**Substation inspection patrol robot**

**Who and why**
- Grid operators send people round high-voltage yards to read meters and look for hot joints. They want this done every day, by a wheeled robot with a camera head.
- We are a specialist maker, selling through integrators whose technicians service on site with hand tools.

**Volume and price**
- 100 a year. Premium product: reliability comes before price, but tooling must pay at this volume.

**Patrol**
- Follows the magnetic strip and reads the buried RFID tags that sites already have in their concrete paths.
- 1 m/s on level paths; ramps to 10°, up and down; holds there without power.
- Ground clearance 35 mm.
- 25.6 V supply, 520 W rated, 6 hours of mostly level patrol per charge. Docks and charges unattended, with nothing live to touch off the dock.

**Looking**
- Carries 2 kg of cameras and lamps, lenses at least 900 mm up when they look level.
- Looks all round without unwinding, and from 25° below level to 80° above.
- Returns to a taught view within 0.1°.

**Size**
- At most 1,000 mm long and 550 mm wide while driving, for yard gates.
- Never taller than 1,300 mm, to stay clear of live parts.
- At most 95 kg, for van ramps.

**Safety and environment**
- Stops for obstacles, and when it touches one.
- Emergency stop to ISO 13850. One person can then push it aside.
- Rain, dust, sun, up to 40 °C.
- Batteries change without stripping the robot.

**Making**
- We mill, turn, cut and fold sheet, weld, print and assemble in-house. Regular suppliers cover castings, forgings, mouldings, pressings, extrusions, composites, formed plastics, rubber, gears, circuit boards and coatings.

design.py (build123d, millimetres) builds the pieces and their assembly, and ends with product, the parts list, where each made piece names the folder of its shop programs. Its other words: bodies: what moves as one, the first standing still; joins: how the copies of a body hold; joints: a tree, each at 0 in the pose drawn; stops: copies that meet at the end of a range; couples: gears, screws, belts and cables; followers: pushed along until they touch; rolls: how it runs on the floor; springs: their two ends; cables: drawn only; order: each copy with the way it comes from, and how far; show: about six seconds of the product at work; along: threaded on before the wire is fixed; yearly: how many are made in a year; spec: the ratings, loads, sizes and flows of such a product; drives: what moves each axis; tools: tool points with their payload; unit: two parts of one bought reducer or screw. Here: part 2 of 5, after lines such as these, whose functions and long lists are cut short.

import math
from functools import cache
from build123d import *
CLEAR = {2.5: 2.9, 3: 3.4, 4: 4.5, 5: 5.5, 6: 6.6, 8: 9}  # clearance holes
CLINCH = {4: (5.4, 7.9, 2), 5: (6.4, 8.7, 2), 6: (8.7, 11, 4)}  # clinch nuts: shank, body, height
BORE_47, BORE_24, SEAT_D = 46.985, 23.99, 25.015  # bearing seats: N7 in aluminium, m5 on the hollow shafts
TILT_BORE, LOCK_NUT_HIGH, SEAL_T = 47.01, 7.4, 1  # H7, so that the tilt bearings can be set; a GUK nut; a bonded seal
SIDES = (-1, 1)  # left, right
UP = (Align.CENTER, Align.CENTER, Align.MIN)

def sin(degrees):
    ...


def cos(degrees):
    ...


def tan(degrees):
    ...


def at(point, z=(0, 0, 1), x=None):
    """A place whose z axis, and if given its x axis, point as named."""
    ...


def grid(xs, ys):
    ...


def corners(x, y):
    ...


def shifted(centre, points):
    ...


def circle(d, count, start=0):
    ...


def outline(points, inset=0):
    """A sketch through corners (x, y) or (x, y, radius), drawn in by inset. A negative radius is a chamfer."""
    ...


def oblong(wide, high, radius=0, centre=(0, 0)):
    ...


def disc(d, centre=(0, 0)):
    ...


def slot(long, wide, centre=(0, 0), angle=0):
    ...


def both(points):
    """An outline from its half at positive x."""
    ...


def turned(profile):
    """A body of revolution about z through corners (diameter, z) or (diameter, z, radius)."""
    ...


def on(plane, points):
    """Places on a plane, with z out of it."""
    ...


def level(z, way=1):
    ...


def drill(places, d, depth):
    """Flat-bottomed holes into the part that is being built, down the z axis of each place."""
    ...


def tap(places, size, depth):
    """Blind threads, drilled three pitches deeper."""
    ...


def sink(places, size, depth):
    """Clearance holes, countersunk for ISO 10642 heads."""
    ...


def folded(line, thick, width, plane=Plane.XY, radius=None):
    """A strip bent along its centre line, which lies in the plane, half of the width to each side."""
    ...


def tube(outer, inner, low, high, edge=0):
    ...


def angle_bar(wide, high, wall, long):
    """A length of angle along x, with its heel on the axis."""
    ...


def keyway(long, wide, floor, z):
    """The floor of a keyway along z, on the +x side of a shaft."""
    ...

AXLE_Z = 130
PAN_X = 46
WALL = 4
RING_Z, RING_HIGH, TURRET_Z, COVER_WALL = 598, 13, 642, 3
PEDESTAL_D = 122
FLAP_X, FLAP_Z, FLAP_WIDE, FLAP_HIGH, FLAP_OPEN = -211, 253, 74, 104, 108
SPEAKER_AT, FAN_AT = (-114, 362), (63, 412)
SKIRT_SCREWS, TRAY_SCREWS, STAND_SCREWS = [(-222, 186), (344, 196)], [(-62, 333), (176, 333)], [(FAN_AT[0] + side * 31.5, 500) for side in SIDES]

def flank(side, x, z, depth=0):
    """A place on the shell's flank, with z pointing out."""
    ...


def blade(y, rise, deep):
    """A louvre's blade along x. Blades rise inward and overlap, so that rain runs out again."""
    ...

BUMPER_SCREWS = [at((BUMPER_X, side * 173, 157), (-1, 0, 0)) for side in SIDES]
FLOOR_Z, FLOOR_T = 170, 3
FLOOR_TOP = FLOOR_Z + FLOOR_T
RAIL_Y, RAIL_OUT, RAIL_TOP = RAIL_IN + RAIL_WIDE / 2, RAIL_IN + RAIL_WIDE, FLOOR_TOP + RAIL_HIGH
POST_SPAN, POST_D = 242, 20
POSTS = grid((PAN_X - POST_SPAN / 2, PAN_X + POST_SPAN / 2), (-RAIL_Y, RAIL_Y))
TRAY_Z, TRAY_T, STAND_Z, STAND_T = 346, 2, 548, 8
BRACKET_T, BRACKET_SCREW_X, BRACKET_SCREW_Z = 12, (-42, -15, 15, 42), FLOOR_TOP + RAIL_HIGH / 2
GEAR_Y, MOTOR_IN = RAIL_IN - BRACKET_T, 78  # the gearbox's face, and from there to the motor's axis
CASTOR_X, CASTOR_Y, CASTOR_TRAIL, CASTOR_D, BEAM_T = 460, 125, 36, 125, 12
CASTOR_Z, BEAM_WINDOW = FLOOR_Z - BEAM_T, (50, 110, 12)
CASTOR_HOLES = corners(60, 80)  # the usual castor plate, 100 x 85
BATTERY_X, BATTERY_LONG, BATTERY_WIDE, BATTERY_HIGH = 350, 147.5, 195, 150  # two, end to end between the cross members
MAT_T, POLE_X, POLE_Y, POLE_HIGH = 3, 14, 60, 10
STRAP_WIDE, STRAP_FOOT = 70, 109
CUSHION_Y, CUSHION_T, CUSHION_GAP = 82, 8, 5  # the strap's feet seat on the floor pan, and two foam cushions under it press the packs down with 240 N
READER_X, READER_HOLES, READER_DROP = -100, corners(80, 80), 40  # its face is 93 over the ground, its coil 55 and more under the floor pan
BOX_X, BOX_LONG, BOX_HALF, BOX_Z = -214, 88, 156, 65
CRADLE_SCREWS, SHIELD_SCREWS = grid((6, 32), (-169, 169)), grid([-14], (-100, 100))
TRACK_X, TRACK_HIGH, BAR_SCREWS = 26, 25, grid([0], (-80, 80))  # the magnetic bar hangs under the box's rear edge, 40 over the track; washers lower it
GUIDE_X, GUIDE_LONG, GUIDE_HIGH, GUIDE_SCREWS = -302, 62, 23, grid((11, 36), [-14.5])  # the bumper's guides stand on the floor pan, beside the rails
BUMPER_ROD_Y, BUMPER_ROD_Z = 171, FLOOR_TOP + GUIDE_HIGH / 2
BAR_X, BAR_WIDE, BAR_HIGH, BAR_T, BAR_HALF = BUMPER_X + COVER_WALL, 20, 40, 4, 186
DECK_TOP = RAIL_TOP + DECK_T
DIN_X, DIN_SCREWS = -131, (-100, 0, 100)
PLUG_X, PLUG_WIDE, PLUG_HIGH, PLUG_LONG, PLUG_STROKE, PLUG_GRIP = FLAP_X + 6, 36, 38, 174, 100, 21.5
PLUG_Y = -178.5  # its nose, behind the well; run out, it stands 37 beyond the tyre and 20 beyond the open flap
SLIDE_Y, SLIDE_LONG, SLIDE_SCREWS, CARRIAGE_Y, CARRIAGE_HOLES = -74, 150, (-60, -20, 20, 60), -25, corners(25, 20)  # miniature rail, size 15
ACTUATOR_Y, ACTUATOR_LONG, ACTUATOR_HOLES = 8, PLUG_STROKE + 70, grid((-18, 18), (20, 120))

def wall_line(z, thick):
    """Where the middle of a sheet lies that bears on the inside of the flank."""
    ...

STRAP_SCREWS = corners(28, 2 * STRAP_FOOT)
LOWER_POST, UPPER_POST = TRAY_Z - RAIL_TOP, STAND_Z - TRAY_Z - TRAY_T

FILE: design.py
def make_lower_post():
    with BuildPart() as post:
        add(tube(POST_D, 0, 0, LOWER_POST, 0.5))
        tap([Pos(0, 0, LOWER_POST), Rot(180, 0, 0)], 8, 18)
        drill([at((0, POST_D / 2, LOWER_POST / 2), (0, 1, 0))], 6, POST_D)  # for a tommy bar
    return post.part


def make_upper_post():
    with BuildPart() as post:
        add(turned([(0, -15), (8, -15, -0.8), (8, -3), (6.4, -3), (6.4, 0), (POST_D, 0), (POST_D, UPPER_POST, -0.5), (0, UPPER_POST)]))
        tap([Pos(0, 0, UPPER_POST)], 8, 16)
        drill([at((0, POST_D / 2, UPPER_POST / 2), (0, 1, 0))], 6, POST_D)  # for a tommy bar
    return post.part


COMPUTER_AT, COMPUTER_SIZE, COMPUTER_HOLES = (125, 0), (150, 190, 55, 9), corners(110, 206)
RADIO_AT, RADIO_SIZE, RADIO_HOLES = (-25, 75), (90, 70, 26, 5), grid([0], (-42, 42))
BOARD_AT, BOARD_SIZE, BOARD_HOLES, BOARD_T, STANDOFF = (-28, -62), (100, 120), corners(90, 110), 1.6, 8
TRAY_GROMMETS = [(34, 0), (-75, 14)]
CONTROLLER_PLUGS = {**{name: (-36, 9 * k - 45) for k, name in enumerate(("left bumper", "actuator", "relay", "beacon", "sonar 1", "sonar 2", "sonar 3", "sonar 4", "track", "right bumper", "tag"))},
                    **{name: (38, 18 * k - 45) for k, name in enumerate(("stop", "computer", "fan", "24 V", "12 V", "5 V"))},
                    "release": (38, -36), "left drive": (22, -50), "right drive": (22, -41), "left brake": (-8, -53), "right brake": (6, -53)}


def make_tray():
    """The electronics tray: its two flanges carry the middle of the shell."""
    half = [wall_line(TRAY_Z + TRAY_T / 2, TRAY_T), wall_line(320, TRAY_T)]
    with BuildPart() as tray:
        extrude(level(TRAY_Z) * oblong(300, 304, 6, (58, 0)), TRAY_T)
        add(folded([(-y, z) for y, z in half[::-1]] + half, TRAY_T, 262, Plane.YZ.offset(59)))
        top = level(TRAY_Z + TRAY_T)
        for d, spots in ((8.5, POSTS), (CLINCH[4][0], shifted(COMPUTER_AT, COMPUTER_HOLES) + shifted(RADIO_AT, RADIO_HOLES)), (4.2, shifted(BOARD_AT, BOARD_HOLES)), (26, TRAY_GROMMETS)):
            drill(on(top, spots), d, TRAY_T)
        drill([flank(side, x, z, WALL) for side in SIDES for x, z in TRAY_SCREWS], CLINCH[6][0], TRAY_T)
    return tray.part


HANGER_T, HANGER_SCREWS, FAN_HOLES = 3, grid((-45, 45), [140]), corners(105, 105)  # a 120 fan's holes
PEDESTAL_BORE, PEDESTAL_FOOT, BASE_BOLTS, BASE_Z = 84, circle(108, 4), circle(104, 4, 45), 656
BASE_DOWEL = (52, 0)  # it clocks the pan base, so that taught views hold when the unit has been off


def make_stand_plate():
    with BuildPart() as plate:
        extrude(oblong(POST_SPAN + 34, 2 * RAIL_Y + 34, 14), STAND_T)
        top = level(STAND_T)
        drill([top.location], 90.4, STAND_T)
        drill(on(top, [*[(x - PAN_X, y) for x, y in POSTS], *PEDESTAL_FOOT]), CLEAR[8], STAND_T)
        drill(on(top, [(FAN_AT[0] - PAN_X + x, side * y) for side in SIDES for x, y in HANGER_SCREWS]), CLEAR[6], STAND_T)
    return plate.part


def make_hanger():
    """Hangs from the stand plate down the flank: it carries the shell's top screws, and the fan."""
    top = STAND_Z - HANGER_T / 2
    with BuildPart() as hanger:
        add(folded([(126, top), wall_line(top, HANGER_T), wall_line(TRAY_Z + TRAY_T + 2, HANGER_T)], HANGER_T, 132, Plane.YZ))
        drill(on(level(STAND_Z), HANGER_SCREWS), CLINCH[6][0], HANGER_T)
        drill([flank(1, x - FAN_AT[0], z, WALL) for x, z in STAND_SCREWS], CLINCH[6][0], HANGER_T)
        fan = flank(1, 0, FAN_AT[1], WALL)
        drill([fan], 112, HANGER_T)
        sink([fan * Pos(*p) for p in FAN_HOLES], 4, HANGER_T)
    return hanger.part


PEDESTAL_HIGH = BASE_Z - STAND_Z - STAND_T
PEDESTAL = [(PEDESTAL_BORE, -3), (90, -3, -0.5), (90, 0), (PEDESTAL_D, 0, -0.5), (PEDESTAL_D, PEDESTAL_HIGH, -0.5), (PEDESTAL_BORE, PEDESTAL_HIGH, -0.5)]


def make_pedestal():
    with BuildPart() as pedestal:
        add(turned(PEDESTAL))
        tap(on(level(0, -1), PEDESTAL_FOOT), 8, 14)
        tap(on(level(PEDESTAL_HIGH), BASE_BOLTS), 8, 14)
        drill(on(level(PEDESTAL_HIGH), [BASE_DOWEL]), DOWEL_FIT, 13)
    return pedestal.part


def make_battery():
    with BuildPart() as pack:
        extrude(oblong(BATTERY_LONG, BATTERY_WIDE, 8), BATTERY_HIGH)
        chamfer(pack.edges().group_by(Axis.Z)[-1], 3)
        for y, wide in ((-POLE_Y, 26), (0, 36), (POLE_Y, 26)):
            extrude(level(BATTERY_HIGH) * oblong(22, wide, 3, (POLE_X, y)), POLE_HIGH)  # plus, data sockets, minus; the poles under covers
        drill([Pos(POLE_X, -POLE_Y, BATTERY_HIGH + POLE_HIGH)], 8, 12)
        extrude(Plane.YZ.offset(-18) * outline(both([(52, BATTERY_HIGH), (52, BATTERY_HIGH + 30, 10)])), 18, dir=(1, 0, 0))  # handle
        extrude(Plane.YZ.offset(-18) * outline(both([(45, BATTERY_HIGH), (45, BATTERY_HIGH + 24, 5)])), 18, dir=(1, 0, 0), mode=Mode.SUBTRACT)
    return pack.part


BATTERY_FUSE_HIGH = 16


def make_battery_fuse():
    """A cube fuse with its own bolt, on the plus pole."""
    with BuildPart() as fuse:
        extrude(oblong(21, 21, 2), BATTERY_FUSE_HIGH)
        extrude(disc(8), -10)
    return fuse.part


def make_battery_mat():
    with BuildPart() as mat:
        extrude(oblong(2 * BATTERY_LONG, BATTERY_WIDE, 8), MAT_T)
    return mat.part


def make_battery_pad():
    """The packs have 1 of play between the two pads."""
    with BuildPart() as pad:
        extrude(oblong(160, 25), 2)
    return pad.part


STRAP_HALF, STRAP_HIGH = BATTERY_WIDE / 2 + 1.5, MAT_T + BATTERY_HIGH + CUSHION_GAP


def make_strap_cushion():
    with BuildPart() as cushion:
        extrude(oblong(STRAP_WIDE - 4, 18), -CUSHION_T)
    return cushion.part


def make_battery_strap():
    half = [(STRAP_HALF, STRAP_HIGH + 1), (STRAP_HALF, 1), (STRAP_FOOT + 7, 1)]
    with BuildPart() as strap:
        add(folded([(-y, z) for y, z in half[::-1]] + half, 2, STRAP_WIDE, Plane.YZ))
        drill(on(level(2), STRAP_SCREWS), CLEAR[5], 2)
    return strap.part


def make_sensor_cradle():
    """The box under the floor pan: its bottom and its ends."""
    half = [(BOX_HALF - 1, BOX_Z - FLOOR_Z + 1), (BOX_HALF - 1, -1), (BOX_HALF + 22, -1)]
    with BuildPart() as cradle:
        add(folded([(-y, z) for y, z in half[::-1]] + half, 2, BOX_LONG, Plane.YZ))
        drill(on(level(0), CRADLE_SCREWS), CLEAR[5], 2)
        drill(on(level(BOX_Z - FLOOR_Z + 2), shifted((TRACK_X, 0), BAR_SCREWS)), CLEAR[4], 2)
    return cradle.part


def make_sensor_shield():
    with BuildPart() as wall:
        add(folded([(-24, -1), (-1, -1), (-1, BOX_Z - FLOOR_Z + 2.5)], 2, 2 * BOX_HALF - 7, Plane.XZ))
        drill(on(level(0), SHIELD_SCREWS), CLEAR[5], 2)
    return wall.part


def make_track_sensor():
    with BuildPart() as bar:
        extrude(oblong(32, 200, 3), -TRACK_HIGH)
        drill(on(level(0), BAR_SCREWS), 4, 9)
    return bar.part


def make_tag_reader():
    with BuildPart() as reader:
        extrude(level(-15) * oblong(100, 100, 8), -22)
        for p in READER_HOLES:
            extrude(disc(14, p), -15)  # plastic feet keep the coil off the floor pan
        drill(on(level(0), READER_HOLES), CLEAR[4], 37)
    return reader.part


def make_fan():
    with BuildPart() as fan:
        extrude(oblong(120, 120, 6), 25)
        drill([Pos(0, 0, 25)], 114, 25)
        extrude(disc(44), 23)
        with PolarLocations(40, 4, 45):
            Box(40, 4, 3, align=UP)
        with Locations(*[Rot(0, 0, 360 * k / 7) * Pos(37, 0, 13) * Rot(35, 0, 0) for k in range(7)]):
            Box(36, 24, 1.5)
        drill(on(level(25), FAN_HOLES), CLEAR[4], 25)
    return fan.part


FAN_GUARD_T, BLADES_DEEP, FILTER_T, FILTER_SIZE = 1, 15, 6, (106, 85, 3)
DRAWER_LONG, DRAWER_HIGH, DRAWER_T, DRAWER_PLAY, DRAWER_X = 116, 97, 7.4, 0.3, 2
LOUVRE_DEEP, CATCH_X, CATCH_HIGH = BLADES_DEEP + DRAWER_T + 2 * DRAWER_PLAY, 36, 0.6


def drawer_outline(play=0):
    """With a barb above and below, sloped at 30 degrees both ways. The slot's notches hold the drawer against its end."""
    x, y, high = CATCH_X - play / tan(30), DRAWER_HIGH / 2 + play, CATCH_HIGH + DRAWER_PLAY
    edge = [(y, -DRAWER_LONG / 2, 3), (y, x - 1 - high / tan(30)), (y + high, x - 1), (y + high, x + 1), (y, x + 1 + high / tan(30)), (y, DRAWER_LONG / 2 + play)]
    return outline([(x, y, *r) for y, x, *r in both(edge)])


def make_fan_louvre():
    """Between the grille and the fan; z points in, y down. Behind its blades a slot opens toward the hatch, and takes the filter's drawer."""
    with BuildPart() as louvre:
        extrude(oblong(120, 120, 6), LOUVRE_DEEP)
        add(turned([(0, 0), (112, 0), (100, BLADES_DEEP), (0, BLADES_DEEP)]), mode=Mode.SUBTRACT)
        with BuildPart():
            for y in range(-36, 55, 10):
                extrude(blade(y, -BLADES_DEEP, BLADES_DEEP), 60, both=True)
            Cylinder(58, BLADES_DEEP, align=UP, mode=Mode.INTERSECT)
        extrude(Pos(DRAWER_X, 0, BLADES_DEEP) * drawer_outline(DRAWER_PLAY), LOUVRE_DEEP, dir=(0, 0, 1), mode=Mode.SUBTRACT)
        drill(on(level(LOUVRE_DEEP), FAN_HOLES), CLEAR[4], LOUVRE_DEEP)
    return louvre.part


def make_filter_drawer():
    """It is drawn by its eye with about 16 N, and taken out through the hatch. A grid keeps the mat off the fan."""
    with BuildPart() as drawer:
        extrude(drawer_outline(), DRAWER_T, dir=(0, 0, 1))
        extrude(oblong(*FILTER_SIZE), FILTER_T, mode=Mode.SUBTRACT)
        for centre in grid((-34, 0, 34), (-20.5, 20.5)):
            extrude(oblong(32, 39, 2, centre), DRAWER_T, mode=Mode.SUBTRACT)
        for side in SIDES:  # each barb stands on a beam that gives
            extrude(slot(40, 1.5, (CATCH_X, side * (DRAWER_HIGH / 2 - 2.35))), DRAWER_T, mode=Mode.SUBTRACT)
        extrude(oblong(28, 32, 8, (DRAWER_LONG / 2 + 10, 0)), DRAWER_T)
        drill([Pos(DRAWER_LONG / 2 + 11, 0, DRAWER_T)], 20, DRAWER_T)
    return drawer.part


def make_filter_mat():
    with BuildPart() as mat:
        extrude(oblong(*FILTER_SIZE), FILTER_T)
    return mat.part


def make_fan_guard():
    with BuildPart() as guard:
        for d in range(28, 120, 18):
            add(tube(d, d - 4, 0, FAN_GUARD_T))
        with PolarLocations(42, 4, 45):
            Box(58, 3, FAN_GUARD_T, align=UP)
        for p in FAN_HOLES:
            extrude(disc(10, p), FAN_GUARD_T)
        drill(on(level(FAN_GUARD_T), FAN_HOLES), CLEAR[4], FAN_GUARD_T)
    return guard.part


def make_board(size, holes):
    with BuildPart() as board:
        extrude(oblong(*size), BOARD_T)
        drill(on(level(BOARD_T), holes), 3.2, BOARD_T)
    return board.part


def make_controller_board():
    return make_board(BOARD_SIZE, BOARD_HOLES)


def make_din_rail():
    """Top-hat rail, EN 60715, 35 x 7.5."""
    with BuildPart() as rail:
        extrude(Plane.XZ * outline(both([(13.5, 0), (13.5, 6.5), (17.5, 6.5), (17.5, 7.5), (12.5, 7.5), (12.5, 1)])), 140, both=True)
        drill(on(level(1), grid([0], DIN_SCREWS)), CLEAR[4], 1)
    return rail.part


DIN_ROWS, DIN_STEP = 68, 14  # between the two rows of terminals, and down to them; DIN 43880 cases, 90 across
DIN_UNITS = {"Charge diode": (-126.5, 17.5, 62), "Stop relay": (-105.5, 22.5, 70), "Fuse holder": (-76, 35, 74), "Contactor": (-39.5, 36, 70), "Terminal block": (-0.5, 40, 54), "Fuse block": (33, 24.6, 62),
             "Converter 24 V": (72.5, 52.5, 58.5), "Converter 12 V": (108.5, 17.5, 58.5), "Converter 5 V": (127, 17.5, 58.5)}  # y, width, height


def make_din_unit(name):
    _, wide, high = DIN_UNITS[name]
    with BuildPart() as unit:
        extrude(Plane.XZ * outline(both([(45, 4), (45, high - DIN_STEP), (23, high - DIN_STEP), (23, high, 2)])), wide / 2, both=True)
        extrude(Plane.XZ * outline(both([(17.5, 4), (16.8, 6), (16.8, 6.5), (17.5, 6.5), (17.5, 7.5)])), wide, both=True, mode=Mode.SUBTRACT)
        drill(on(level(high - DIN_STEP), grid((-DIN_ROWS / 2, DIN_ROWS / 2), (-wide / 3, 0, wide / 3))), 4.5, 1)
    return unit.part


def din_unit(name):
    return Pos(DIN_X, DIN_UNITS[name][0], DECK_TOP) * make_din_unit(name)


def make_grommet(hole, sheet, wall=1.5):
    bore = hole - 2 * wall
    return turned([(bore, -2), (hole - 1, -2), (hole + 1.5, 0), (hole, 0), (hole, sheet), (hole + 4, sheet), (hole + 4, sheet + 2), (bore, sheet + 2)])


# ---------------------------------------------------------------- bumper guides and charging plug
# The bar is pinned in the forks of two rods, so that one corner gives alone, by 3 degrees, without cocking them in their guides.
# A normally open switch looks at each rod's head over 1 mm, of the 1.6 that it is sure of. It opens when the head has gone 4.5 back, or when a lead breaks.
# From 0.15 m/s the robot stands in 10.5 more: 3 in 20 ms of delay, and 7.5 on its ramp.
BAR = at((BAR_X, 0, BUMPER_ROD_Z + BAR_T / 2), (0, 0, -1), (0, 1, 0))
PIN_X, PIN_D, PIN_FIT, PIN_LONG, FORK_HALF, FORK_DEEP, FORK_GAP = BAR_X + 14, 5, 4.97, 12, 5, 12, BAR_T + 0.2
GUIDE_BORE, ROD_D, ROD_HEAD_D, ROD_HEAD, ROD_LONG = 14, 13.85, 21, 6, GUIDE_X + GUIDE_LONG - PIN_X
SPRING_POCKET, SPRING_D, SPRING_WIRE, SPRING_SEAT_T = 14, 18, 1.2, 1.5
SPRING_X = BAR_X + BAR_WIDE + SPRING_SEAT_T
SPRING_LONG = GUIDE_X + SPRING_POCKET - SPRING_X
SWITCH_AT, SWITCH_PLATE_T, GUIDE_TOP = (GUIDE_LONG + 2, 0), 3, FLOOR_TOP + GUIDE_HIGH
BUMPER_SWITCHES = grid([GUIDE_X + SWITCH_AT[0]], (-BUMPER_ROD_Y, BUMPER_ROD_Y))
BAR_NUTS = [p * Pos(0, 0, -COVER_WALL - BAR_T) * Rot(180, 0, 0) for p in BUMPER_SCREWS]


def make_bumper_bar():
    """An angle: the cover is screwed to its upright leg, and the forks take its level one."""
    with BuildPart() as bar:
        add(angle_bar(BAR_WIDE, BAR_HIGH, BAR_T, 2 * BAR_HALF))
        drill([BAR.inverse() * p for p in BAR_NUTS], CLINCH[6][0], BAR_T)
        drill(on(level(BAR_T), grid((-BUMPER_ROD_Y, BUMPER_ROD_Y), [PIN_X - BAR_X])), PIN_D + 0.5, BAR_T)
    return bar.part


def make_bumper_guide():
    """It guides the rod over 48. Two M6 screws pass right through it, into steel nuts in the floor pan."""
    with BuildPart() as block:
        extrude(oblong(GUIDE_LONG, 32, 2, (GUIDE_LONG / 2, -4)), GUIDE_HIGH / 2, both=True)
        drill([at((0, 0, 0), (-1, 0, 0))], GUIDE_BORE, GUIDE_LONG)
        drill([at((0, 0, 0), (-1, 0, 0))], SPRING_D + 1, SPRING_POCKET)
        drill(on(level(GUIDE_HIGH / 2), GUIDE_SCREWS), CLEAR[6], GUIDE_HIGH)
    return block.part


def make_switch_plate():
    """It lies on the guide, under the heads of its screws."""
    x = SWITCH_AT[0] + 8.5
    with BuildPart() as plate:
        extrude(outline([(4, -21, 4), (x, -21, 8), (x, 8.5, 8), (x - 20, 8.5, 8), (4, -8, 4)]), SWITCH_PLATE_T / 2, both=True)
        drill(on(level(SWITCH_PLATE_T / 2), GUIDE_SCREWS), CLEAR[6], SWITCH_PLATE_T)
        drill(on(level(SWITCH_PLATE_T / 2), [SWITCH_AT]), 8, SWITCH_PLATE_T)  # M8 x 1
    return plate.part


BUMPER_ROD = [(0, -ROD_LONG - ROD_HEAD), (ROD_HEAD_D, -ROD_LONG - ROD_HEAD, -0.3), (ROD_HEAD_D, -ROD_LONG), (ROD_D, -ROD_LONG), (ROD_D, FORK_HALF, -0.5), (0, FORK_HALF)]
FORK = level(FORK_HALF - FORK_DEEP) * slot(24, FORK_GAP, angle=90)


def make_bumper_rod():
    """Its pin lies along x, at z = 0."""
    with BuildPart() as rod:
        add(turned(BUMPER_ROD))
        extrude(FORK, FORK_DEEP, mode=Mode.SUBTRACT)
        drill([at((ROD_D / 2, 0, 0), (1, 0, 0))], PIN_FIT, ROD_D)
    return rod.part


def make_bumper_pin():
    """ISO 2338, 5 m6."""
    return turned([(0, 0), (PIN_D, 0, -0.5), (PIN_D, PIN_LONG, -0.5), (0, PIN_LONG)])


def make_bumper_spring():  # a coil spring, drawn as its envelope; each presses with 11 N at rest and 25 at the stop
    return tube(SPRING_D, SPRING_D - 2 * SPRING_WIRE, 0, SPRING_LONG)


def make_proximity_switch():
    return turned([(0, -36), (6, -36), (6, -24), (8, -24), (8, 0), (0, 0)])


def make_slide_rail():
    with BuildPart() as rail:
        extrude(Plane.XZ * outline(both([(7.5, 0), (7.5, 5.5), (6.3, 6.5), (7.5, 7.5), (7.5, 10)])), SLIDE_LONG / 2, both=True)
        drill(on(level(10), grid([0], SLIDE_SCREWS)), 3.5, 10)
        drill(on(level(10), grid([0], SLIDE_SCREWS)), 6, 4.5)
    return rail.part


def make_carriage():
    with BuildPart() as carriage:
        extrude(level(4) * oblong(32, 42, 1), 12)
        extrude(Plane.XZ * outline(both([(7.54, 0), (7.54, 5.5), (6.34, 6.5), (7.54, 7.5), (7.54, 10.04)])), 50, both=True, mode=Mode.SUBTRACT)
        drill(on(level(16), CARRIAGE_HOLES), 3, 4)
    return carriage.part


CONTACT_WIDE, CONTACT_LONG, CONTACT_T, CONTACT_NOSE, CONTACT_SUNK, CONTACT_HOLES = 20, 118, 3, 15, 2.5, grid([0], (24, 100))
CONTACTS = [Pos(0, 0, PLUG_HIGH - CONTACT_SUNK), Pos(0, 0, CONTACT_SUNK) * Rot(0, 180, 0)]  # plus above, minus below
CONTACT_BACK, CONTACT_LEAD = 1, CONTACT_LONG + 8  # behind the horns; where the lower one's lead comes up through the plug


def make_charging_plug():
    """Its nose lies at y = 0. The two horns push the flap; the dock's sprung plates meet the contacts between them, or its brushes above and below."""
    half, recess = CONTACT_WIDE / 2 + 2, CONTACT_BACK + 2 * CONTACT_T
    with BuildPart() as plug:
        extrude(outline(both([(half, recess, 4.2), (half, 0, 1), (PLUG_WIDE / 2, 0, 4), (PLUG_WIDE / 2, PLUG_LONG, 2)])), PLUG_HIGH)
        for seat in CONTACTS:
            extrude(seat * oblong(CONTACT_WIDE + 0.4, CONTACT_LEAD + 15, 3.2, (0, CONTACT_LEAD / 2 - 2.5)), CONTACT_SUNK, mode=Mode.SUBTRACT)
            tap([seat * Pos(*p) for p in CONTACT_HOLES], 3, 9)
        drill([CONTACTS[0] * Pos(0, CONTACT_LEAD)], 6, PLUG_HIGH)
        screws = on(level(PLUG_HIGH), shifted((0, CARRIAGE_Y - PLUG_Y), CARRIAGE_HOLES))
        drill(screws, CLEAR[3], PLUG_HIGH)
        drill(screws, 6.5, PLUG_HIGH - PLUG_GRIP)
        tap([at((0, PLUG_LONG, PLUG_HIGH / 2), (0, 1, 0))], 6, 12)
    return plug.part


def make_contact():
    """A strip that is bent over the plug's nose."""
    nose_y = CONTACT_BACK + CONTACT_T / 2
    with BuildPart() as strip:
        add(folded([(CONTACT_LONG, CONTACT_T / 2), (nose_y, CONTACT_T / 2), (nose_y, CONTACT_T - CONTACT_NOSE)], CONTACT_T, CONTACT_WIDE, Plane.YZ))
        sink(on(level(CONTACT_T), CONTACT_HOLES), 3, CONTACT_T)
    return strip.part


ROD_REACH = ACTUATOR_Y - PLUG_Y - PLUG_LONG  # from the actuator's nose to the plug


def make_actuator_case():
    """Its nose lies at z = 0, the rod comes out along +z, and its foot lies toward -y."""
    drop = FLAP_Z - DECK_TOP
    with BuildPart() as case:
        extrude(outline(both([(24, -drop), (24, 4 - drop), (12, 4 - drop), (12, 12, 4)])), -ACTUATOR_LONG)
        drill([Pos()], 8.1, 10)
        drill([Pos(0, 0, -10)], 16.1, PLUG_STROKE + 8)
        drill([at((x, 4 - drop, -z), (0, 1, 0)) for x, z in ACTUATOR_HOLES], CLEAR[4], 4)
    return case.part


def make_actuator_rod():
    back = -10 - PLUG_STROKE
    return turned([(0, back - 8), (16, back - 8), (16, back), (8, back), (8, ROD_REACH), (6, ROD_REACH), (6, ROD_REACH + 10), (0, ROD_REACH + 10)])


# ---------------------------------------------------------------- wheel drives; z runs outward from the gearbox's face
GEAR_RATIO, GEAR_HOLES, HOUSING_HOLES, WHEEL_BOLTS = 36, circle(70, 4, 45), circle(72, 4), circle(64, 4, 20)  # servo flange 60: 50 spigot, holes on 70
MOTOR_UP, MOTOR_LONG, BRAKE_LONG, ENCODER_LONG = 56, 95, 36, 20
COUPLING_AT, AXLE_AT, BEARING_AT, HUB_AT, RIM_AT = 5, 25.5, 49, 81, 102
BEARING_WIDE, BEARING_GAP, SEAL_AT = 14, 4, 85  # 6204
STUB_D, KEY_LONG, STUB_FLOOR, HUB_FLOOR = 15.99, 20, 5, 6.5  # square-ended keys: 56 MPa in the coupling and 36 in the hub at 18 N m
COUPLING_SCREWS, GEAR_SCREW_SUNK = (15, 36), 5.2


def drive(side):
    return at((0, side * GEAR_Y, AXLE_Z), (0, side, 0), (0, 0, 1))


def motor(side):
    return drive(side) * at((MOTOR_UP, 0, -MOTOR_IN), (1, 0, 0), (0, side, 0))


def make_drive_bracket():
    top = RAIL_TOP - AXLE_Z - 2
    with BuildPart() as bracket:
        extrude(outline([(-45, -45, 24), (-45, 45, 24), (30, 45, 20), (46, 55, 8), (top, 55, 5), (top, -55, 5), (46, -55, 8), (30, -45, 20)]), BRACKET_T)
        face = level(BRACKET_T)
        drill([face.location], 50, BRACKET_T)
        for size, spots in ((CLEAR[5], GEAR_HOLES), (6, HOUSING_HOLES), (8, grid([BRACKET_SCREW_Z - AXLE_Z], BRACKET_SCREW_X))):
            drill(on(face, spots), size, BRACKET_T)
        drill(on(face, GEAR_HOLES), 9.5, GEAR_SCREW_SUNK)
    return bracket.part


def make_gearbox():
    top = at((MOTOR_UP, 0, -MOTOR_IN), (1, 0, 0), (0, 1, 0))
    with BuildPart() as case:
        add(turned([(0, -MOTOR_IN - 30), (60, -MOTOR_IN - 30, 6), (60, 0), (49.96, 0), (49.96, 3, -0.5), (0, 3)]))
        extrude(oblong(60, 60, 4), -8)
        extrude(top * disc(54), -MOTOR_UP)
        extrude(top * oblong(60, 60, 4), -14)
        drill(on(level(0), GEAR_HOLES), 5, 8)
        drill([top * Pos(*p) for p in GEAR_HOLES], 5, 12)
        drill([top], 50, 3.5)
        drill([top], 24.1, MOTOR_UP)
        drill([Pos(0, 0, 3)], 17.1, MOTOR_IN + 17)
    return case.part


def make_gearbox_output():
    with BuildPart() as shaft:
        add(turned([(0, -MOTOR_IN - 13.9), (17, -MOTOR_IN - 13.9), (17, -MOTOR_IN - 5), (16.6, -MOTOR_IN), (17, 5 - MOTOR_IN), (17, COUPLING_AT), (STUB_D, COUPLING_AT), (STUB_D, COUPLING_AT + KEY_LONG, -0.5), (0, COUPLING_AT + KEY_LONG)]))
        extrude(keyway(KEY_LONG + 10, 5, STUB_FLOOR, COUPLING_AT + KEY_LONG / 2 + 2.5), 5, mode=Mode.SUBTRACT)
    return shaft.part


def make_gearbox_input():
    return turned([(0, 8.8 - MOTOR_UP), (12, 8.8 - MOTOR_UP), (24, 15 - MOTOR_UP), (24, -6), (14, -6), (14, -31), (0, -31)])


def make_servo_motor():
    with BuildPart() as case:
        extrude(oblong(60, 60, 4), MOTOR_LONG)
        for x, y in GEAR_HOLES:
            extrude(level(7) * oblong(20, 20, 5, (x + math.copysign(5, x), y + math.copysign(5, y))), MOTOR_LONG, mode=Mode.SUBTRACT)
        extrude(disc(49.96), -3)
        drill(on(level(7), GEAR_HOLES), CLEAR[5], 7)
        drill([Pos(0, 0, MOTOR_LONG)], 14.1, MOTOR_LONG + 3)
        drill([Pos(0, 0, MOTOR_LONG - 12)], 31, MOTOR_LONG - 26)
        extrude(Plane.YZ.offset(30) * oblong(22, 16, 2, (0, 75)), 8)  # socket
    return case.part


def make_servo_rotor():
    return turned([(0, -30), (14, -30), (14, 14.1), (30, 14.1), (30, MOTOR_LONG - 12.1), (14, MOTOR_LONG - 12.1), (14, MOTOR_LONG), (8, MOTOR_LONG), (8, MOTOR_LONG + BRAKE_LONG + 10), (0, MOTOR_LONG + BRAKE_LONG + 10)])


def make_servo_brake():
    return tube(58, 8.2, MOTOR_LONG, MOTOR_LONG + BRAKE_LONG, 1)


def make_servo_encoder():
    low = MOTOR_LONG + BRAKE_LONG
    return turned([(8.2, low), (50, low), (48, low + ENCODER_LONG, 3), (0, low + ENCODER_LONG), (0, low + 12), (8.2, low + 12)])


COUPLING_LONG = BEARING_AT - 3 - COUPLING_AT - 0.2
COUPLING, COUPLING_KEYWAY = [(16, 0, -0.5), (30, 0, -0.5), (30, COUPLING_LONG, -0.5), (16, COUPLING_LONG, -0.5)], 10.3


def keyed(profile, wide, to):
    """A turned hub with a keyway through its bore, toward +x."""
    with BuildPart() as hub:
        add(turned(profile))
        extrude(oblong(to, wide, 0, (to / 2, 0)), 100, both=True, mode=Mode.SUBTRACT)
    return hub.part


def make_coupling():
    with BuildPart() as coupling:
        add(keyed(COUPLING, 5, COUPLING_KEYWAY))
        drill([at((-15, 0, z - COUPLING_AT), (-1, 0, 0)) for z in COUPLING_SCREWS], 5, 9)  # a set screw on each shaft
    return coupling.part


AXLE_SEAT, AXLE_LONG = BEARING_AT - AXLE_AT, RIM_AT - AXLE_AT - 0.5
AXLE = [(0, 0), (STUB_D, 0, -0.5), (STUB_D, AXLE_SEAT - 3), (26, AXLE_SEAT - 3), (26, AXLE_SEAT), (20.01, AXLE_SEAT), (20.01, HUB_AT - AXLE_AT), (19.97, HUB_AT - AXLE_AT + 0.5), (19.97, AXLE_LONG, -0.8), (0, AXLE_LONG)]
AXLE_KEYS = [(KEY_LONG + 10, 5, STUB_FLOOR, KEY_LONG / 2 - 2.5), (KEY_LONG + 12, 6, HUB_FLOOR, AXLE_LONG - KEY_LONG / 2 + 3)]  # length, width, floor, middle; both run out at the ends


def make_axle():
    with BuildPart() as axle:
        add(turned(AXLE))
        tap([Pos(0, 0, AXLE_LONG)], 8, 16)
        for key in AXLE_KEYS:
            extrude(keyway(*key), 10, mode=Mode.SUBTRACT)
    return axle.part


CLIP_AT = HUB_AT - BRACKET_T
AXLE_HOUSING = [(41, -4), (49.96, -4, -0.5), (49.96, 0), (84, 0), (84, 10, -0.5), (58, 10, 1), (58, SEAL_AT - BRACKET_T + 7.5, -1), (BORE_47, SEAL_AT - BRACKET_T + 7.5, -0.6), (BORE_47, CLIP_AT + 1.85), (49.5, CLIP_AT + 1.85), (49.5, CLIP_AT),
                (BORE_47, CLIP_AT), (BORE_47, BEARING_AT - BRACKET_T), (41, BEARING_AT - BRACKET_T)]


def make_axle_housing():
    with BuildPart() as housing:
        add(turned(AXLE_HOUSING))
        drill(on(level(10), HOUSING_HOLES), CLEAR[6], 10)
        drill([at((-29, 0, COUPLING_SCREWS[1] - BRACKET_T), (-1, 0, 0))], 7, 10)  # for the key that tightens the coupling; it looks down, and drains
    return housing.part


def make_bearing_spacer():
    return tube(26, 20.2, 0, BEARING_GAP)


HUB_FACE = RIM_AT - HUB_AT

HUB = [(20, 0, -0.5), (30, 0, -1.2), (30, HUB_FACE - 8), (84, HUB_FACE - 8), (84, HUB_FACE, -0.5), (39.9, HUB_FACE), (39.9, HUB_FACE + 5, -0.8), (33, HUB_FACE + 5), (33, HUB_FACE), (20, HUB_FACE)]


def make_hub():
    with BuildPart() as hub:
        add(keyed(HUB, 6, 12.8))
        drill(on(level(HUB_FACE), WHEEL_BOLTS), 8, 8)
    return hub.part


TYRE_D, BEAD_D, LIP_D, BEAD_IN, BEAD_OUT, DISC_T = 260, 160, 175, -42, 22, 8
RIM = [(40, 0, -0.5), (142, 0, 3), (142, BEAD_IN), (BEAD_D, BEAD_IN, -1), (BEAD_D, BEAD_OUT), (LIP_D, BEAD_OUT), (LIP_D, BEAD_OUT + 4, 2), (154, BEAD_OUT + 4, 3), (146, DISC_T, 6), (40, DISC_T, -0.5)]
RIM_SCREWS = circle(151, 6)


def rim_windows():
    with BuildSketch(mode=Mode.PRIVATE) as windows:
        with PolarLocations(0, 5, 8):
            add(outline([(44, 0, 4), (66, -18, 4), (66, 18, 4)]))
    return windows.sketch


def make_rim():
    with BuildPart() as rim:
        add(turned(RIM))
        extrude(rim_windows(), DISC_T + 1, mode=Mode.SUBTRACT)
        drill(on(level(DISC_T), WHEEL_BOLTS), CLEAR[8], DISC_T)
        tap(on(level(BEAD_IN, -1), RIM_SCREWS), 4, 9)
    return rim.part


def make_rim_ring():  # the rim's inner lip
    with BuildPart() as ring:
        add(tube(LIP_D, 138, 0, 3))
        drill(on(level(3), RIM_SCREWS), CLEAR[4], 3)
    return ring.part


def make_tyre():
    half = (BEAD_OUT - BEAD_IN) / 2 + 1  # it is stretched over the rim by 3%, and clamped between the lips
    side = [(BEAD_D - 5, half), (LIP_D + 2, half), (LIP_D + 30, half + 5, 30), (TYRE_D - 4, half - 1, 9), (TYRE_D, 13), (TYRE_D - 8, 12.5), (TYRE_D - 8, 9.5), (TYRE_D, 9)]
    with BuildPart() as tyre:
        add(turned([*side, *[(d, -z, *r) for d, z, *r in side[::-1]]]))
        for z, start, size in ((26, 0, (14, 6, 30)), (-26, 5, (14, 6, 30)), (0, 2.5, (7, 4, 20))):
            with Locations((0, 0, z)), PolarLocations(TYRE_D / 2, 36, start):
                Box(*size, mode=Mode.SUBTRACT)
    return tyre.part


# ---------------------------------------------------------------- castors; z = 0 is the top of the plate
CASTOR_AXLE = CASTOR_D / 2 - CASTOR_Z


def make_castor_plate():
    with BuildPart() as plate:
        extrude(oblong(85, 100, 9), -5)
        add(turned([(0, -22), (24, -22), (24, -19), (14, -19), (14, -13), (62, -13), (62, -5), (0, -5)]))
        drill(on(level(0), CASTOR_HOLES), CLEAR[8], 5)
    return plate.part


def make_castor_fork():
    """Its cowl is cut back to 36 over the ground."""
    side = [(-36, -13.05), (62, -13.05, 14), (CASTOR_TRAIL + 40, CASTOR_AXLE - 26.5, 36), (CASTOR_TRAIL - 34, CASTOR_AXLE - 26.5, 32), (-6, -44, 10), (-36, -36, 8)]
    with BuildPart() as fork:
        extrude(Plane.XZ * outline(side), 29, both=True)
        wheel = Plane.XZ * Pos(CASTOR_TRAIL, CASTOR_AXLE)
        extrude(wheel * disc(CASTOR_D + 10), 21, both=True, mode=Mode.SUBTRACT)
        extrude(wheel * disc(12), 21, both=True)
        drill([at((CASTOR_TRAIL, 29 * side, CASTOR_AXLE), (0, side, 0)) for side in SIDES], 16, 4)
        add(turned([(0, -22.05), (24.1, -22.05), (24.1, -18.95), (14.1, -18.95), (14.1, -13), (0, -13)]), mode=Mode.SUBTRACT)
    return fork.part


def make_castor_wheel():
    return turned([(12.1, -20.9), (30, -20.9), (30, -17), (CASTOR_D, -19, 9), (CASTOR_D, 19, 9), (30, 17), (30, 20.9), (12.1, 20.9)])


def make_castor_cap():
    return turned([(0, -4), (16, -4), (16, 0), (46, 0), (40, 7, 5), (0, 8)])


# ---------------------------------------------------------------- worm drives, one for pan and one for tilt
# z runs along the worm from the motor's face; the wheel's axis lies at +x, and the face that is screwed to the housing at +y
MODULE, TEETH, WORM_D, WORM_AT, WORM_HALF = 1.25, 64, 16, 44, 12  # greased, the set passes 45%; at rest it locks itself
BACKLASH = 0.04  # 0.06 degrees at the wheel: the block is slid into mesh along its dowels, and then screwed tight
LEAD_ANGLE = math.degrees(math.asin(MODULE / WORM_D))
LEAD, WHEEL_D = math.pi * MODULE / cos(LEAD_ANGLE), TEETH * MODULE / cos(LEAD_ANGLE)
CENTRES, MOUNT, BLOCK_HALF, BLOCK_STEP, FAR_BEARING, BLOCK_LONG = 48.15, 29, 16, 42, 70, 81
NEMA_SIDE, NEMA_HOLES, NEMA_PILOT = 56.4, corners(47.14, 47.14), 38.1  # NEMA 23
BLOCK_SCREWS = [at((-6, MOUNT, z), (0, 1, 0)) for z in (12, 32)]
BLOCK_DOWELS = [at((x, MOUNT, z), (0, 1, 0), (1, 0, 0)) for x, z in ((8, 13), (-10, 22))]  # they carry the worm's thrust
DOWEL_FIT, MESH_SHIFT = 5.97, 0.8  # tight in the housing's wall; in the block they lie in slots, so that the mesh is set and wear taken up
BLOCK_SLOTS = [p * Pos(0, 0, -12) * slot(6 + MESH_SHIFT, 6) for p in BLOCK_DOWELS]
READER_SCREWS = [at((-11, -BLOCK_HALF, WORM_AT + z), (0, -1, 0)) for z in (-10, 10)]
WHEEL_TOP, WHEEL_BOTTOM, RING_BOTTOM, WHEEL_HALF = 7, -11, -26, 6
WHEEL_ROOM = Plane.XZ * disc(85, (CENTRES, WORM_AT))
SET_SCREW_AT, PAN_STEPPER, TILT_STEPPER, TILT_BRAKE = 15, 41, 64, 36


def make_stepper(long, brake=0):
    with BuildPart() as case:
        extrude(outline([(x, y, -4) for x, y in circle(NEMA_SIDE / cos(45), 4, 45)]), -long)
        for x, y in NEMA_HOLES:
            extrude(level(-5) * oblong(20, 20, 4.8, (x + math.copysign(5.2, x), y + math.copysign(5.2, y))), -long, mode=Mode.SUBTRACT)
        extrude(disc(NEMA_PILOT), 1.6)
        drill(on(level(0), NEMA_HOLES), 5.1, 5)
        drill([Pos(0, 0, 1.6)], 8.1, 10)
        drill([Pos(0, 0, -8)], 31, long - 16)
        if brake:
            extrude(level(-long) * disc(50), -brake)
    return case.part


def make_stepper_rotor(long):
    with BuildPart() as rotor:
        add(turned([(0, 8.1 - long), (30, 8.1 - long), (30, -8.1), (7.99, -8.1), (7.99, 21, -0.5), (0, 21)]))
        extrude(level(6) * oblong(2, 8, 0, (4.5, 0)), 15, mode=Mode.SUBTRACT)
    return rotor.part


BLOCK_RELIEF = level(BLOCK_LONG - 3) * oblong(70, 26, 0, (0, BLOCK_HALF + 11))  # clears the front cover's brow


def make_worm_block():
    side = [(-28, 0), (28, 0), (28, 7), (BLOCK_HALF, 7), (BLOCK_HALF, BLOCK_LONG), (-BLOCK_HALF, BLOCK_LONG), (-BLOCK_HALF, 7), (-28, 7)]
    with BuildPart() as block:
        extrude(Plane.XZ.offset(28) * outline(side), 28 + MOUNT, dir=(0, 1, 0))
        extrude(Pos(0, -BLOCK_HALF - 0.5) * WHEEL_ROOM, 60, dir=(0, 1, 0), mode=Mode.SUBTRACT)
        extrude(Plane.XZ.offset(BLOCK_HALF) * oblong(80, 100, 0, (0, 57)), 20, mode=Mode.SUBTRACT)
        extrude(Plane.XZ.offset(-BLOCK_HALF) * oblong(80, 100, 0, (0, BLOCK_STEP + 50)), -20, mode=Mode.SUBTRACT)
        extrude(BLOCK_RELIEF, 3, mode=Mode.SUBTRACT)
        face = Rot(180, 0, 0)
        drill([face], NEMA_PILOT + 0.1, 1.8)
        drill([face], BORE_24, FAR_BEARING + 8)
        drill([face], 20, BLOCK_LONG)
        drill([face * Pos(*p) for p in NEMA_HOLES], 5, 7)
        tap(BLOCK_SCREWS, 5, 12)
        for floor in BLOCK_SLOTS:
            extrude(floor, 12, mode=Mode.SUBTRACT)
        tap(READER_SCREWS, 3, 7)
    return block.part


WORM_OUT, WORM_ROOT, WORM_NECK, WORM_COLLAR = WORM_D + 2 * MODULE, WORM_D - 2.5 * MODULE, 12.6, 17.4
WORM_GAP = LEAD / 2 + 0.06 - 2.5 * MODULE * tan(20)  # the groove's floor
WORM = [(8, 4), (15.008, 4, -0.4), (15.008, 9), (WORM_COLLAR, 9), (WORM_COLLAR, 23), (WORM_NECK, 23), (WORM_NECK, WORM_AT - WORM_HALF), (WORM_OUT, WORM_AT - WORM_HALF), (WORM_OUT, WORM_AT + WORM_HALF),
        (WORM_NECK, WORM_AT + WORM_HALF), (WORM_NECK, FAR_BEARING - 4), (11, FAR_BEARING - 4), (11, FAR_BEARING), (8.006, FAR_BEARING), (8.006, FAR_BEARING + 8, -0.4), (0, FAR_BEARING + 8), (0, 22), (8, 22)]


def make_worm():
    """One start, right-handed; a groove faces +x at the worm's middle."""
    deep = (WORM_OUT - WORM_ROOT) / 2 + 0.3
    flank_ = [(WORM_ROOT / 2, WORM_GAP / 2), (WORM_ROOT / 2 + deep, WORM_GAP / 2 + deep * tan(20))]
    groove = Solid.sweep((Plane.XZ * outline([*flank_, *[(r, -z) for r, z in flank_[::-1]]])).face(), Wire([Edge.make_helix(LEAD, LEAD, WORM_D / 2)]), is_frenet=True)
    with BuildPart() as worm:
        add(turned(WORM))
        for k in range(-4, 4):
            add(Pos(0, 0, WORM_AT + k * LEAD) * groove, mode=Mode.SUBTRACT)
        drill([at((WORM_COLLAR / 2, 0, SET_SCREW_AT), (1, 0, 0))], 4, 6)
    return worm.part


def make_worm_spacer():
    """Faced to fit, so that the motor's pilot takes the end play out of the worm's bearings."""
    return tube(23.8, 20.5, 0, 2.4)


WHEEL_OUT, PAN_HUB, TILT_HUB = 83.8, 25, 26  # the tilt's wheel and ring pass freely over the bearing's seat


def wheel_flank(side, z, radius):
    """The angle at which a tooth's flank crosses a radius at a height: there it rolls on the worm's thread."""
    low, high = 3, WORM_ROOT / 2 + 3 * MODULE  # from the worm's axis toward the wheel
    for _ in range(30):
        u = (low + high) / 2
        r = math.hypot(u, z)
        thread_ = LEAD * math.atan2(z, u) / math.tau + side * ((WORM_GAP - BACKLASH) / 2 + (r - WORM_ROOT / 2) * tan(20))
        slope = side * tan(20) * u / r - LEAD * z / math.tau / r ** 2
        x, y = CENTRES - u, (CENTRES - u - WHEEL_D / 2) / slope
        low, high = (u, high) if math.hypot(x, y) > radius else (low, u)
    return math.degrees(math.atan2(y, x) - (y - thread_) / (WHEEL_D / 2))


def teeth(z):
    """The wheel's teeth at a height; tips and roots follow the worm round. At z = 0 a tooth points to +x."""
    root, tip = (min(CENTRES - math.sqrt((WORM_D / 2 + k * MODULE) ** 2 - z * z), WHEEL_OUT / 2) for k in (1.25, -1))
    tooth = {side: [(r, wheel_flank(side, z, r)) for r in (root, (root + tip) / 2, tip)[::-side]] for side in SIDES}
    flanks = [[(r * cos(a + 360 * k / TEETH), r * sin(a + 360 * k / TEETH), z) for r, a in tooth[side]] for k in range(TEETH) for side in SIDES]
    return Wire([edge for a, b in zip(flanks, [*flanks[1:], flanks[0]]) for edge in (Edge.make_three_point_arc(*a), Edge.make_line(a[-1], b[0]))])


def make_worm_wheel(bore):
    """Throated, so that it bears along lines. DIN 3996 at 32 N m: 280 MPa on the flanks, of 520 that its bronze bears, and 32 of 100 in the roots."""
    keyway_to = bore / 2 + 2.8
    with BuildPart() as wheel:
        add(Solid.make_loft([teeth(k * WHEEL_HALF / 2) for k in range(-2, 3)]))
        add(turned([(bore, WHEEL_BOTTOM, -0.5), (38, WHEEL_BOTTOM, -0.5), (38, -WHEEL_HALF), (34, WHEEL_HALF), (34, WHEEL_TOP), (bore, WHEEL_TOP, -0.5)]))
        drill([Pos(0, 0, WHEEL_HALF)], bore, 2 * WHEEL_HALF)
        extrude(oblong(keyway_to, 6, 0, (keyway_to / 2, 0)), 20, both=True, mode=Mode.SUBTRACT)
    return wheel.part


def make_encoder_ring(bore):
    return keyed([(bore, RING_BOTTOM, -0.5), (44, RING_BOTTOM), (44, -17), (35, -17), (35, WHEEL_BOTTOM), (bore, WHEEL_BOTTOM)], 6.2, bore / 2 + 2.9)


ENCODER_HUB_SCREW = at((0, -17.5, WHEEL_BOTTOM - 3), (0, -1, 0))  # reached through the housing's open back


def make_tilt_encoder_ring():
    """The tilt shaft has no nut to clamp it, so a set screw fixes its hub."""
    with BuildPart() as ring:
        add(make_encoder_ring(TILT_HUB))
        drill([ENCODER_HUB_SCREW], 3, 5)
    return ring.part


def make_encoder_reader():
    with BuildPart() as reader:
        extrude(Plane.XZ.offset(BLOCK_HALF) * oblong(CENTRES - 22.3 + BLOCK_HALF, 28, 2, ((CENTRES - 22.3 - BLOCK_HALF) / 2, WORM_AT)), 10)
        drill([p * Pos(0, 0, 10) for p in READER_SCREWS], CLEAR[3], 10)
        drill([p * Pos(0, 0, 10) for p in READER_SCREWS], 6, 3.2)
    return reader.part


# ---------------------------------------------------------------- pan-tilt unit; x, y turn with the housing, z = 0 is its underside
PAN_POSE, HOUSING_Z = 42, 698
HOUSING_HALF, HOUSING_HIGH, HOUSING_WALL, HOUSING_FLOOR, HOUSING_BACK, SEAM_X, SEAM_LEAN = 88, 192, 6, 7, 90, -56, 14
GASKET_T, GASKET_GAP = 2, 1.6  # as cut, and squeezed
REAR_FOAM, REAR_GAP, NYLON_T = 4, 2.7, 0.8  # the rear cover is screwed down on five lands, and squeezes a soft sponge ring; nylon washers seal its screws
TILT_X, TILT_Z, BOSS_D, BOSS_Y, CONE_Y, CAP_HOLES = 45, 50, 68, 62, 60, circle(59, 4, 45)
PAN_WHEEL_Z, TILT_WHEEL_Y = HOUSING_HIGH - HOUSING_WALL - MOUNT, HOUSING_HALF - HOUSING_WALL - MOUNT
PAN_WORM = at((WORM_AT, CENTRES, PAN_WHEEL_Z), (-1, 0, 0), (0, -1, 0))
TILT_WORM = at((TILT_X - WORM_AT, TILT_WHEEL_Y, TILT_Z + CENTRES), (1, 0, 0), (0, 0, -1))
FRONT_SCREWS, REAR_SCREWS = grid((-74, 74), (17, 174)), [*grid((-74, 74), [17]), *grid((-77, 77), [121]), (0, 180)]
PAN_PLUGS = {"supply": (-3, -50), "signals": (-19, -50), "pan motor": (18, -50), "pan encoder": (18, -24), "tilt motor": (18, 0), "tilt encoder": (18, 24), "head": (-15, 50)}
SEAL_LEAD, SEAL_LEAD_ANGLE = 1.5, 20  # the tilt bores' lead-in for the caps' O-rings, to ISO 3601-2
TILT_MOUTH = [(0, -3), (TILT_BORE, -3), (TILT_BORE, -SEAL_LEAD, 1), (TILT_BORE + 2 * SEAL_LEAD * tan(SEAL_LEAD_ANGLE), 0, 0.3), (TILT_BORE + 3, 0), (TILT_BORE + 3, 1), (0, 1)]
FRONT_BOSS_END, CORED_D, CARTRIDGE_HOLES = 30, 44, circle(70, 4, 45)
FLANGE_D, FLANGE_T, SPOT_FACE = 86, 5, 0.5  # the bearing cartridge's flange, under the housing's floor
TILT_DOWN, TILT_UP, STOP_R, STOP_OUT = -30.5, 90.5, 29.5, 8.5  # hard stops: a pin through each cap meets two shoulders inside the arm
PAN_BOARD_AT, PAN_BOARD_SIZE, PAN_BOARD_HOLES = (-21, 98), (70, 130), corners(62, 122)
NECK_TOP, COLLAR_TOP, LOWER_CUP, UPPER_CUP = -2, 10, 25, 50
BASE_AT, NUT_SEAT = BASE_Z - HOUSING_Z, 12
SLIP_RING_HOLES = circle(64, 3, 60)

PAN_BASE = [(50, -4), (PEDESTAL_BORE - 0.1, -4, -0.5), (PEDESTAL_BORE - 0.1, 0), (150, 0, -1), (150, 16, 4), (68, 16, 2), (68, -FLANGE_T - 1 - BASE_AT, -1), (45, -FLANGE_T - 1 - BASE_AT), (45, NECK_TOP - BASE_AT, -0.5), (25, NECK_TOP - BASE_AT, -0.5), (25, NUT_SEAT), (50, NUT_SEAT)]


def seam_x(z):
    return SEAM_X + z * tan(SEAM_LEAN)


def seam(off=0):
    """The plane of the seam between housing and front cover, with z forward."""
    return Plane(at((SEAM_X, 0, 0), (-cos(SEAM_LEAN), 0, sin(SEAM_LEAN)), (0, -1, 0)) * Pos(0, 0, off))


def make_pan_base():
    with BuildPart() as base:
        add(keyed(PAN_BASE, 6, 15.3))
        drill(on(level(16), BASE_BOLTS), CLEAR[8], 16)
        tap([at((*p, -4), (0, 0, -1)) for p in SLIP_RING_HOLES], 4, 9)
        drill([at((*BASE_DOWEL, 0), (0, 0, -1))], 6, 9)
    return base.part


SLIP_RING_Z, DRIVE_TUBE_D, ROTOR_SEAT = BASE_AT - 4, 10, 0.5
ROTOR_SCREW = at((-9, 0, 3.2), (-1, 0, 0))


def make_slip_ring():
    with BuildPart() as ring:
        add(turned([(0, -46), (24, -46), (24, -3), (76, -3), (76, 0), (12.1, 0), (12.1, -4), (16.1, -4), (16.1, -40), (0, -40)]))
        drill(on(level(0), SLIP_RING_HOLES), CLEAR[4], 3)
    return ring.part


def make_slip_ring_rotor():
    with BuildPart() as rotor:
        add(turned([(0, -39.95), (16, -39.95), (16, -4.05), (12, -4.05), (12, 0.1), (18, 0.1), (18, 6), (DRIVE_TUBE_D + 0.05, 6, -0.3), (DRIVE_TUBE_D + 0.05, ROTOR_SEAT), (0, ROTOR_SEAT)]))
        drill([ROTOR_SCREW], 3, 5)
    return rotor.part


SHAFT_BORE, SHAFT_FOOT, SHAFT_TOP = 11, BASE_AT + NUT_SEAT, PAN_WHEEL_Z + WHEEL_TOP
RELIEF_D, LIGHT_SEAT_D = 24.96, 25.006  # the lower cone passes these on its way to its seat
COLLAR_D = 35  # the lip seal's track; bedded in flange sealant, it closes the mouth of the base's keyway
SHAFT_TIP, BUSH_D, BUSH_LONG = SHAFT_TOP + 9, 12, 6
PAN_SHAFT = [(SHAFT_BORE, SHAFT_FOOT - 9), (20, SHAFT_FOOT - 9, -0.7), (20, SHAFT_FOOT - 1), (18.5, SHAFT_FOOT - 1), (18.5, SHAFT_FOOT + 1), (24.98, SHAFT_FOOT + 1, -0.5), (24.98, NECK_TOP), (COLLAR_D, NECK_TOP), (COLLAR_D, COLLAR_TOP, -1),
             (SEAT_D, COLLAR_TOP), (SEAT_D, LOWER_CUP), (RELIEF_D, LOWER_CUP + 1), (RELIEF_D, UPPER_CUP - 1), (LIGHT_SEAT_D, UPPER_CUP), (LIGHT_SEAT_D, UPPER_CUP + 15), (24.98, UPPER_CUP + 16),
             (24.98, SHAFT_TOP - 1, -0.5), (18.5, SHAFT_TOP - 1), (18.5, SHAFT_TOP + 1), (20, SHAFT_TOP + 1), (20, SHAFT_TIP, -0.7),
             (BUSH_D, SHAFT_TIP, -0.4), (BUSH_D, SHAFT_TIP - BUSH_LONG), (SHAFT_BORE, SHAFT_TIP - BUSH_LONG)]
PAN_KEYS = [(20, 6, 9, -16), (28, 6, 9, PAN_WHEEL_Z - 10)]


def make_pan_shaft():
    with BuildPart() as shaft:
        add(turned(PAN_SHAFT))
        for key in PAN_KEYS:
            extrude(keyway(*key), 6, mode=Mode.SUBTRACT)
    return shaft.part


DOG_Z, DOG_T, LEADS_WAY, TUBE_MITRE = SHAFT_TIP + 0.5, 6, -33, 30
TUBE_FOOT, TUBE_TOP = SLIP_RING_Z + ROTOR_SEAT, DOG_Z + 3.5
DOG_SCREW = at((-10, 0, DOG_T / 2), (-1, 0, 0))
DOG_GROOVE = level(DOG_T / 2) * Rot(0, 0, LEADS_WAY) * slot(28, 8, (10, 0))


def make_drive_tube():
    """It turns the slip ring's rotor, and carries its leads through the fixed shaft, so that they neither twist nor rub. They leave over the mitre's low side, at +x."""
    with BuildPart() as pipe:
        add(tube(DRIVE_TUBE_D, DRIVE_TUBE_D - 2, TUBE_FOOT, TUBE_TOP + 10))
        split(bisect_by=Plane(Pos(0, 0, TUBE_TOP) * Rot(0, TUBE_MITRE, 0)), keep=Keep.BOTTOM)
    return pipe.part


def make_drive_dog():
    """Its fork takes the rib under the housing's roof with a little play, so that the tube finds its own centre. The leads lie in its groove, and are tied to it."""
    with BuildPart() as dog:
        with BuildSketch() as plan:
            add(disc(20))
            add(outline([(x, y, *r) for y, x, *r in both([(5, 0), (5, 28, 6), (10, 36, 6), (10, TILT_X + 12, 2), (5.3, TILT_X + 12, 1), (5.3, TILT_X - 4, 3.2)])]))
            fillet([v for v in plan.vertices() if 5 < v.X < 10 and abs(v.Y) > 1], 4)
        extrude(amount=DOG_T)
        extrude(DOG_GROOVE, DOG_T, mode=Mode.SUBTRACT)
        drill([Pos(0, 0, DOG_T)], DRIVE_TUBE_D + 0.1, DOG_T)
        drill([DOG_SCREW], 3, 6)
    return dog.part


def make_cone_spacer():
    """Faced to fit on the bench, it sets the preload; the nut then clamps cones, sleeve, ring and wheel solid."""
    return tube(30, 25.2, 0, UPPER_CUP - LOWER_CUP)


def make_pan_sleeve():  # faced to fit, so that the wheel's throat is level with the worm
    return tube(30, 25.2, 0, PAN_WHEEL_Z + RING_BOTTOM - UPPER_CUP - 15)


CUP_BORE = 46.94  # tight, as taper cups want in aluminium
FLANGE_Z = SPOT_FACE - FLANGE_T
CARTRIDGE = [(CUP_BORE, FLANGE_Z, -0.5), (FLANGE_D, FLANGE_Z, -0.5), (FLANGE_D, SPOT_FACE), (55.95, SPOT_FACE), (55.95, HOUSING_FLOOR), (55.5, HOUSING_FLOOR + 1), (55.5, UPPER_CUP + 13, -0.5),
             (CUP_BORE, UPPER_CUP + 13, -0.5), (CUP_BORE, UPPER_CUP), (41, UPPER_CUP), (41, LOWER_CUP), (CUP_BORE, LOWER_CUP)]
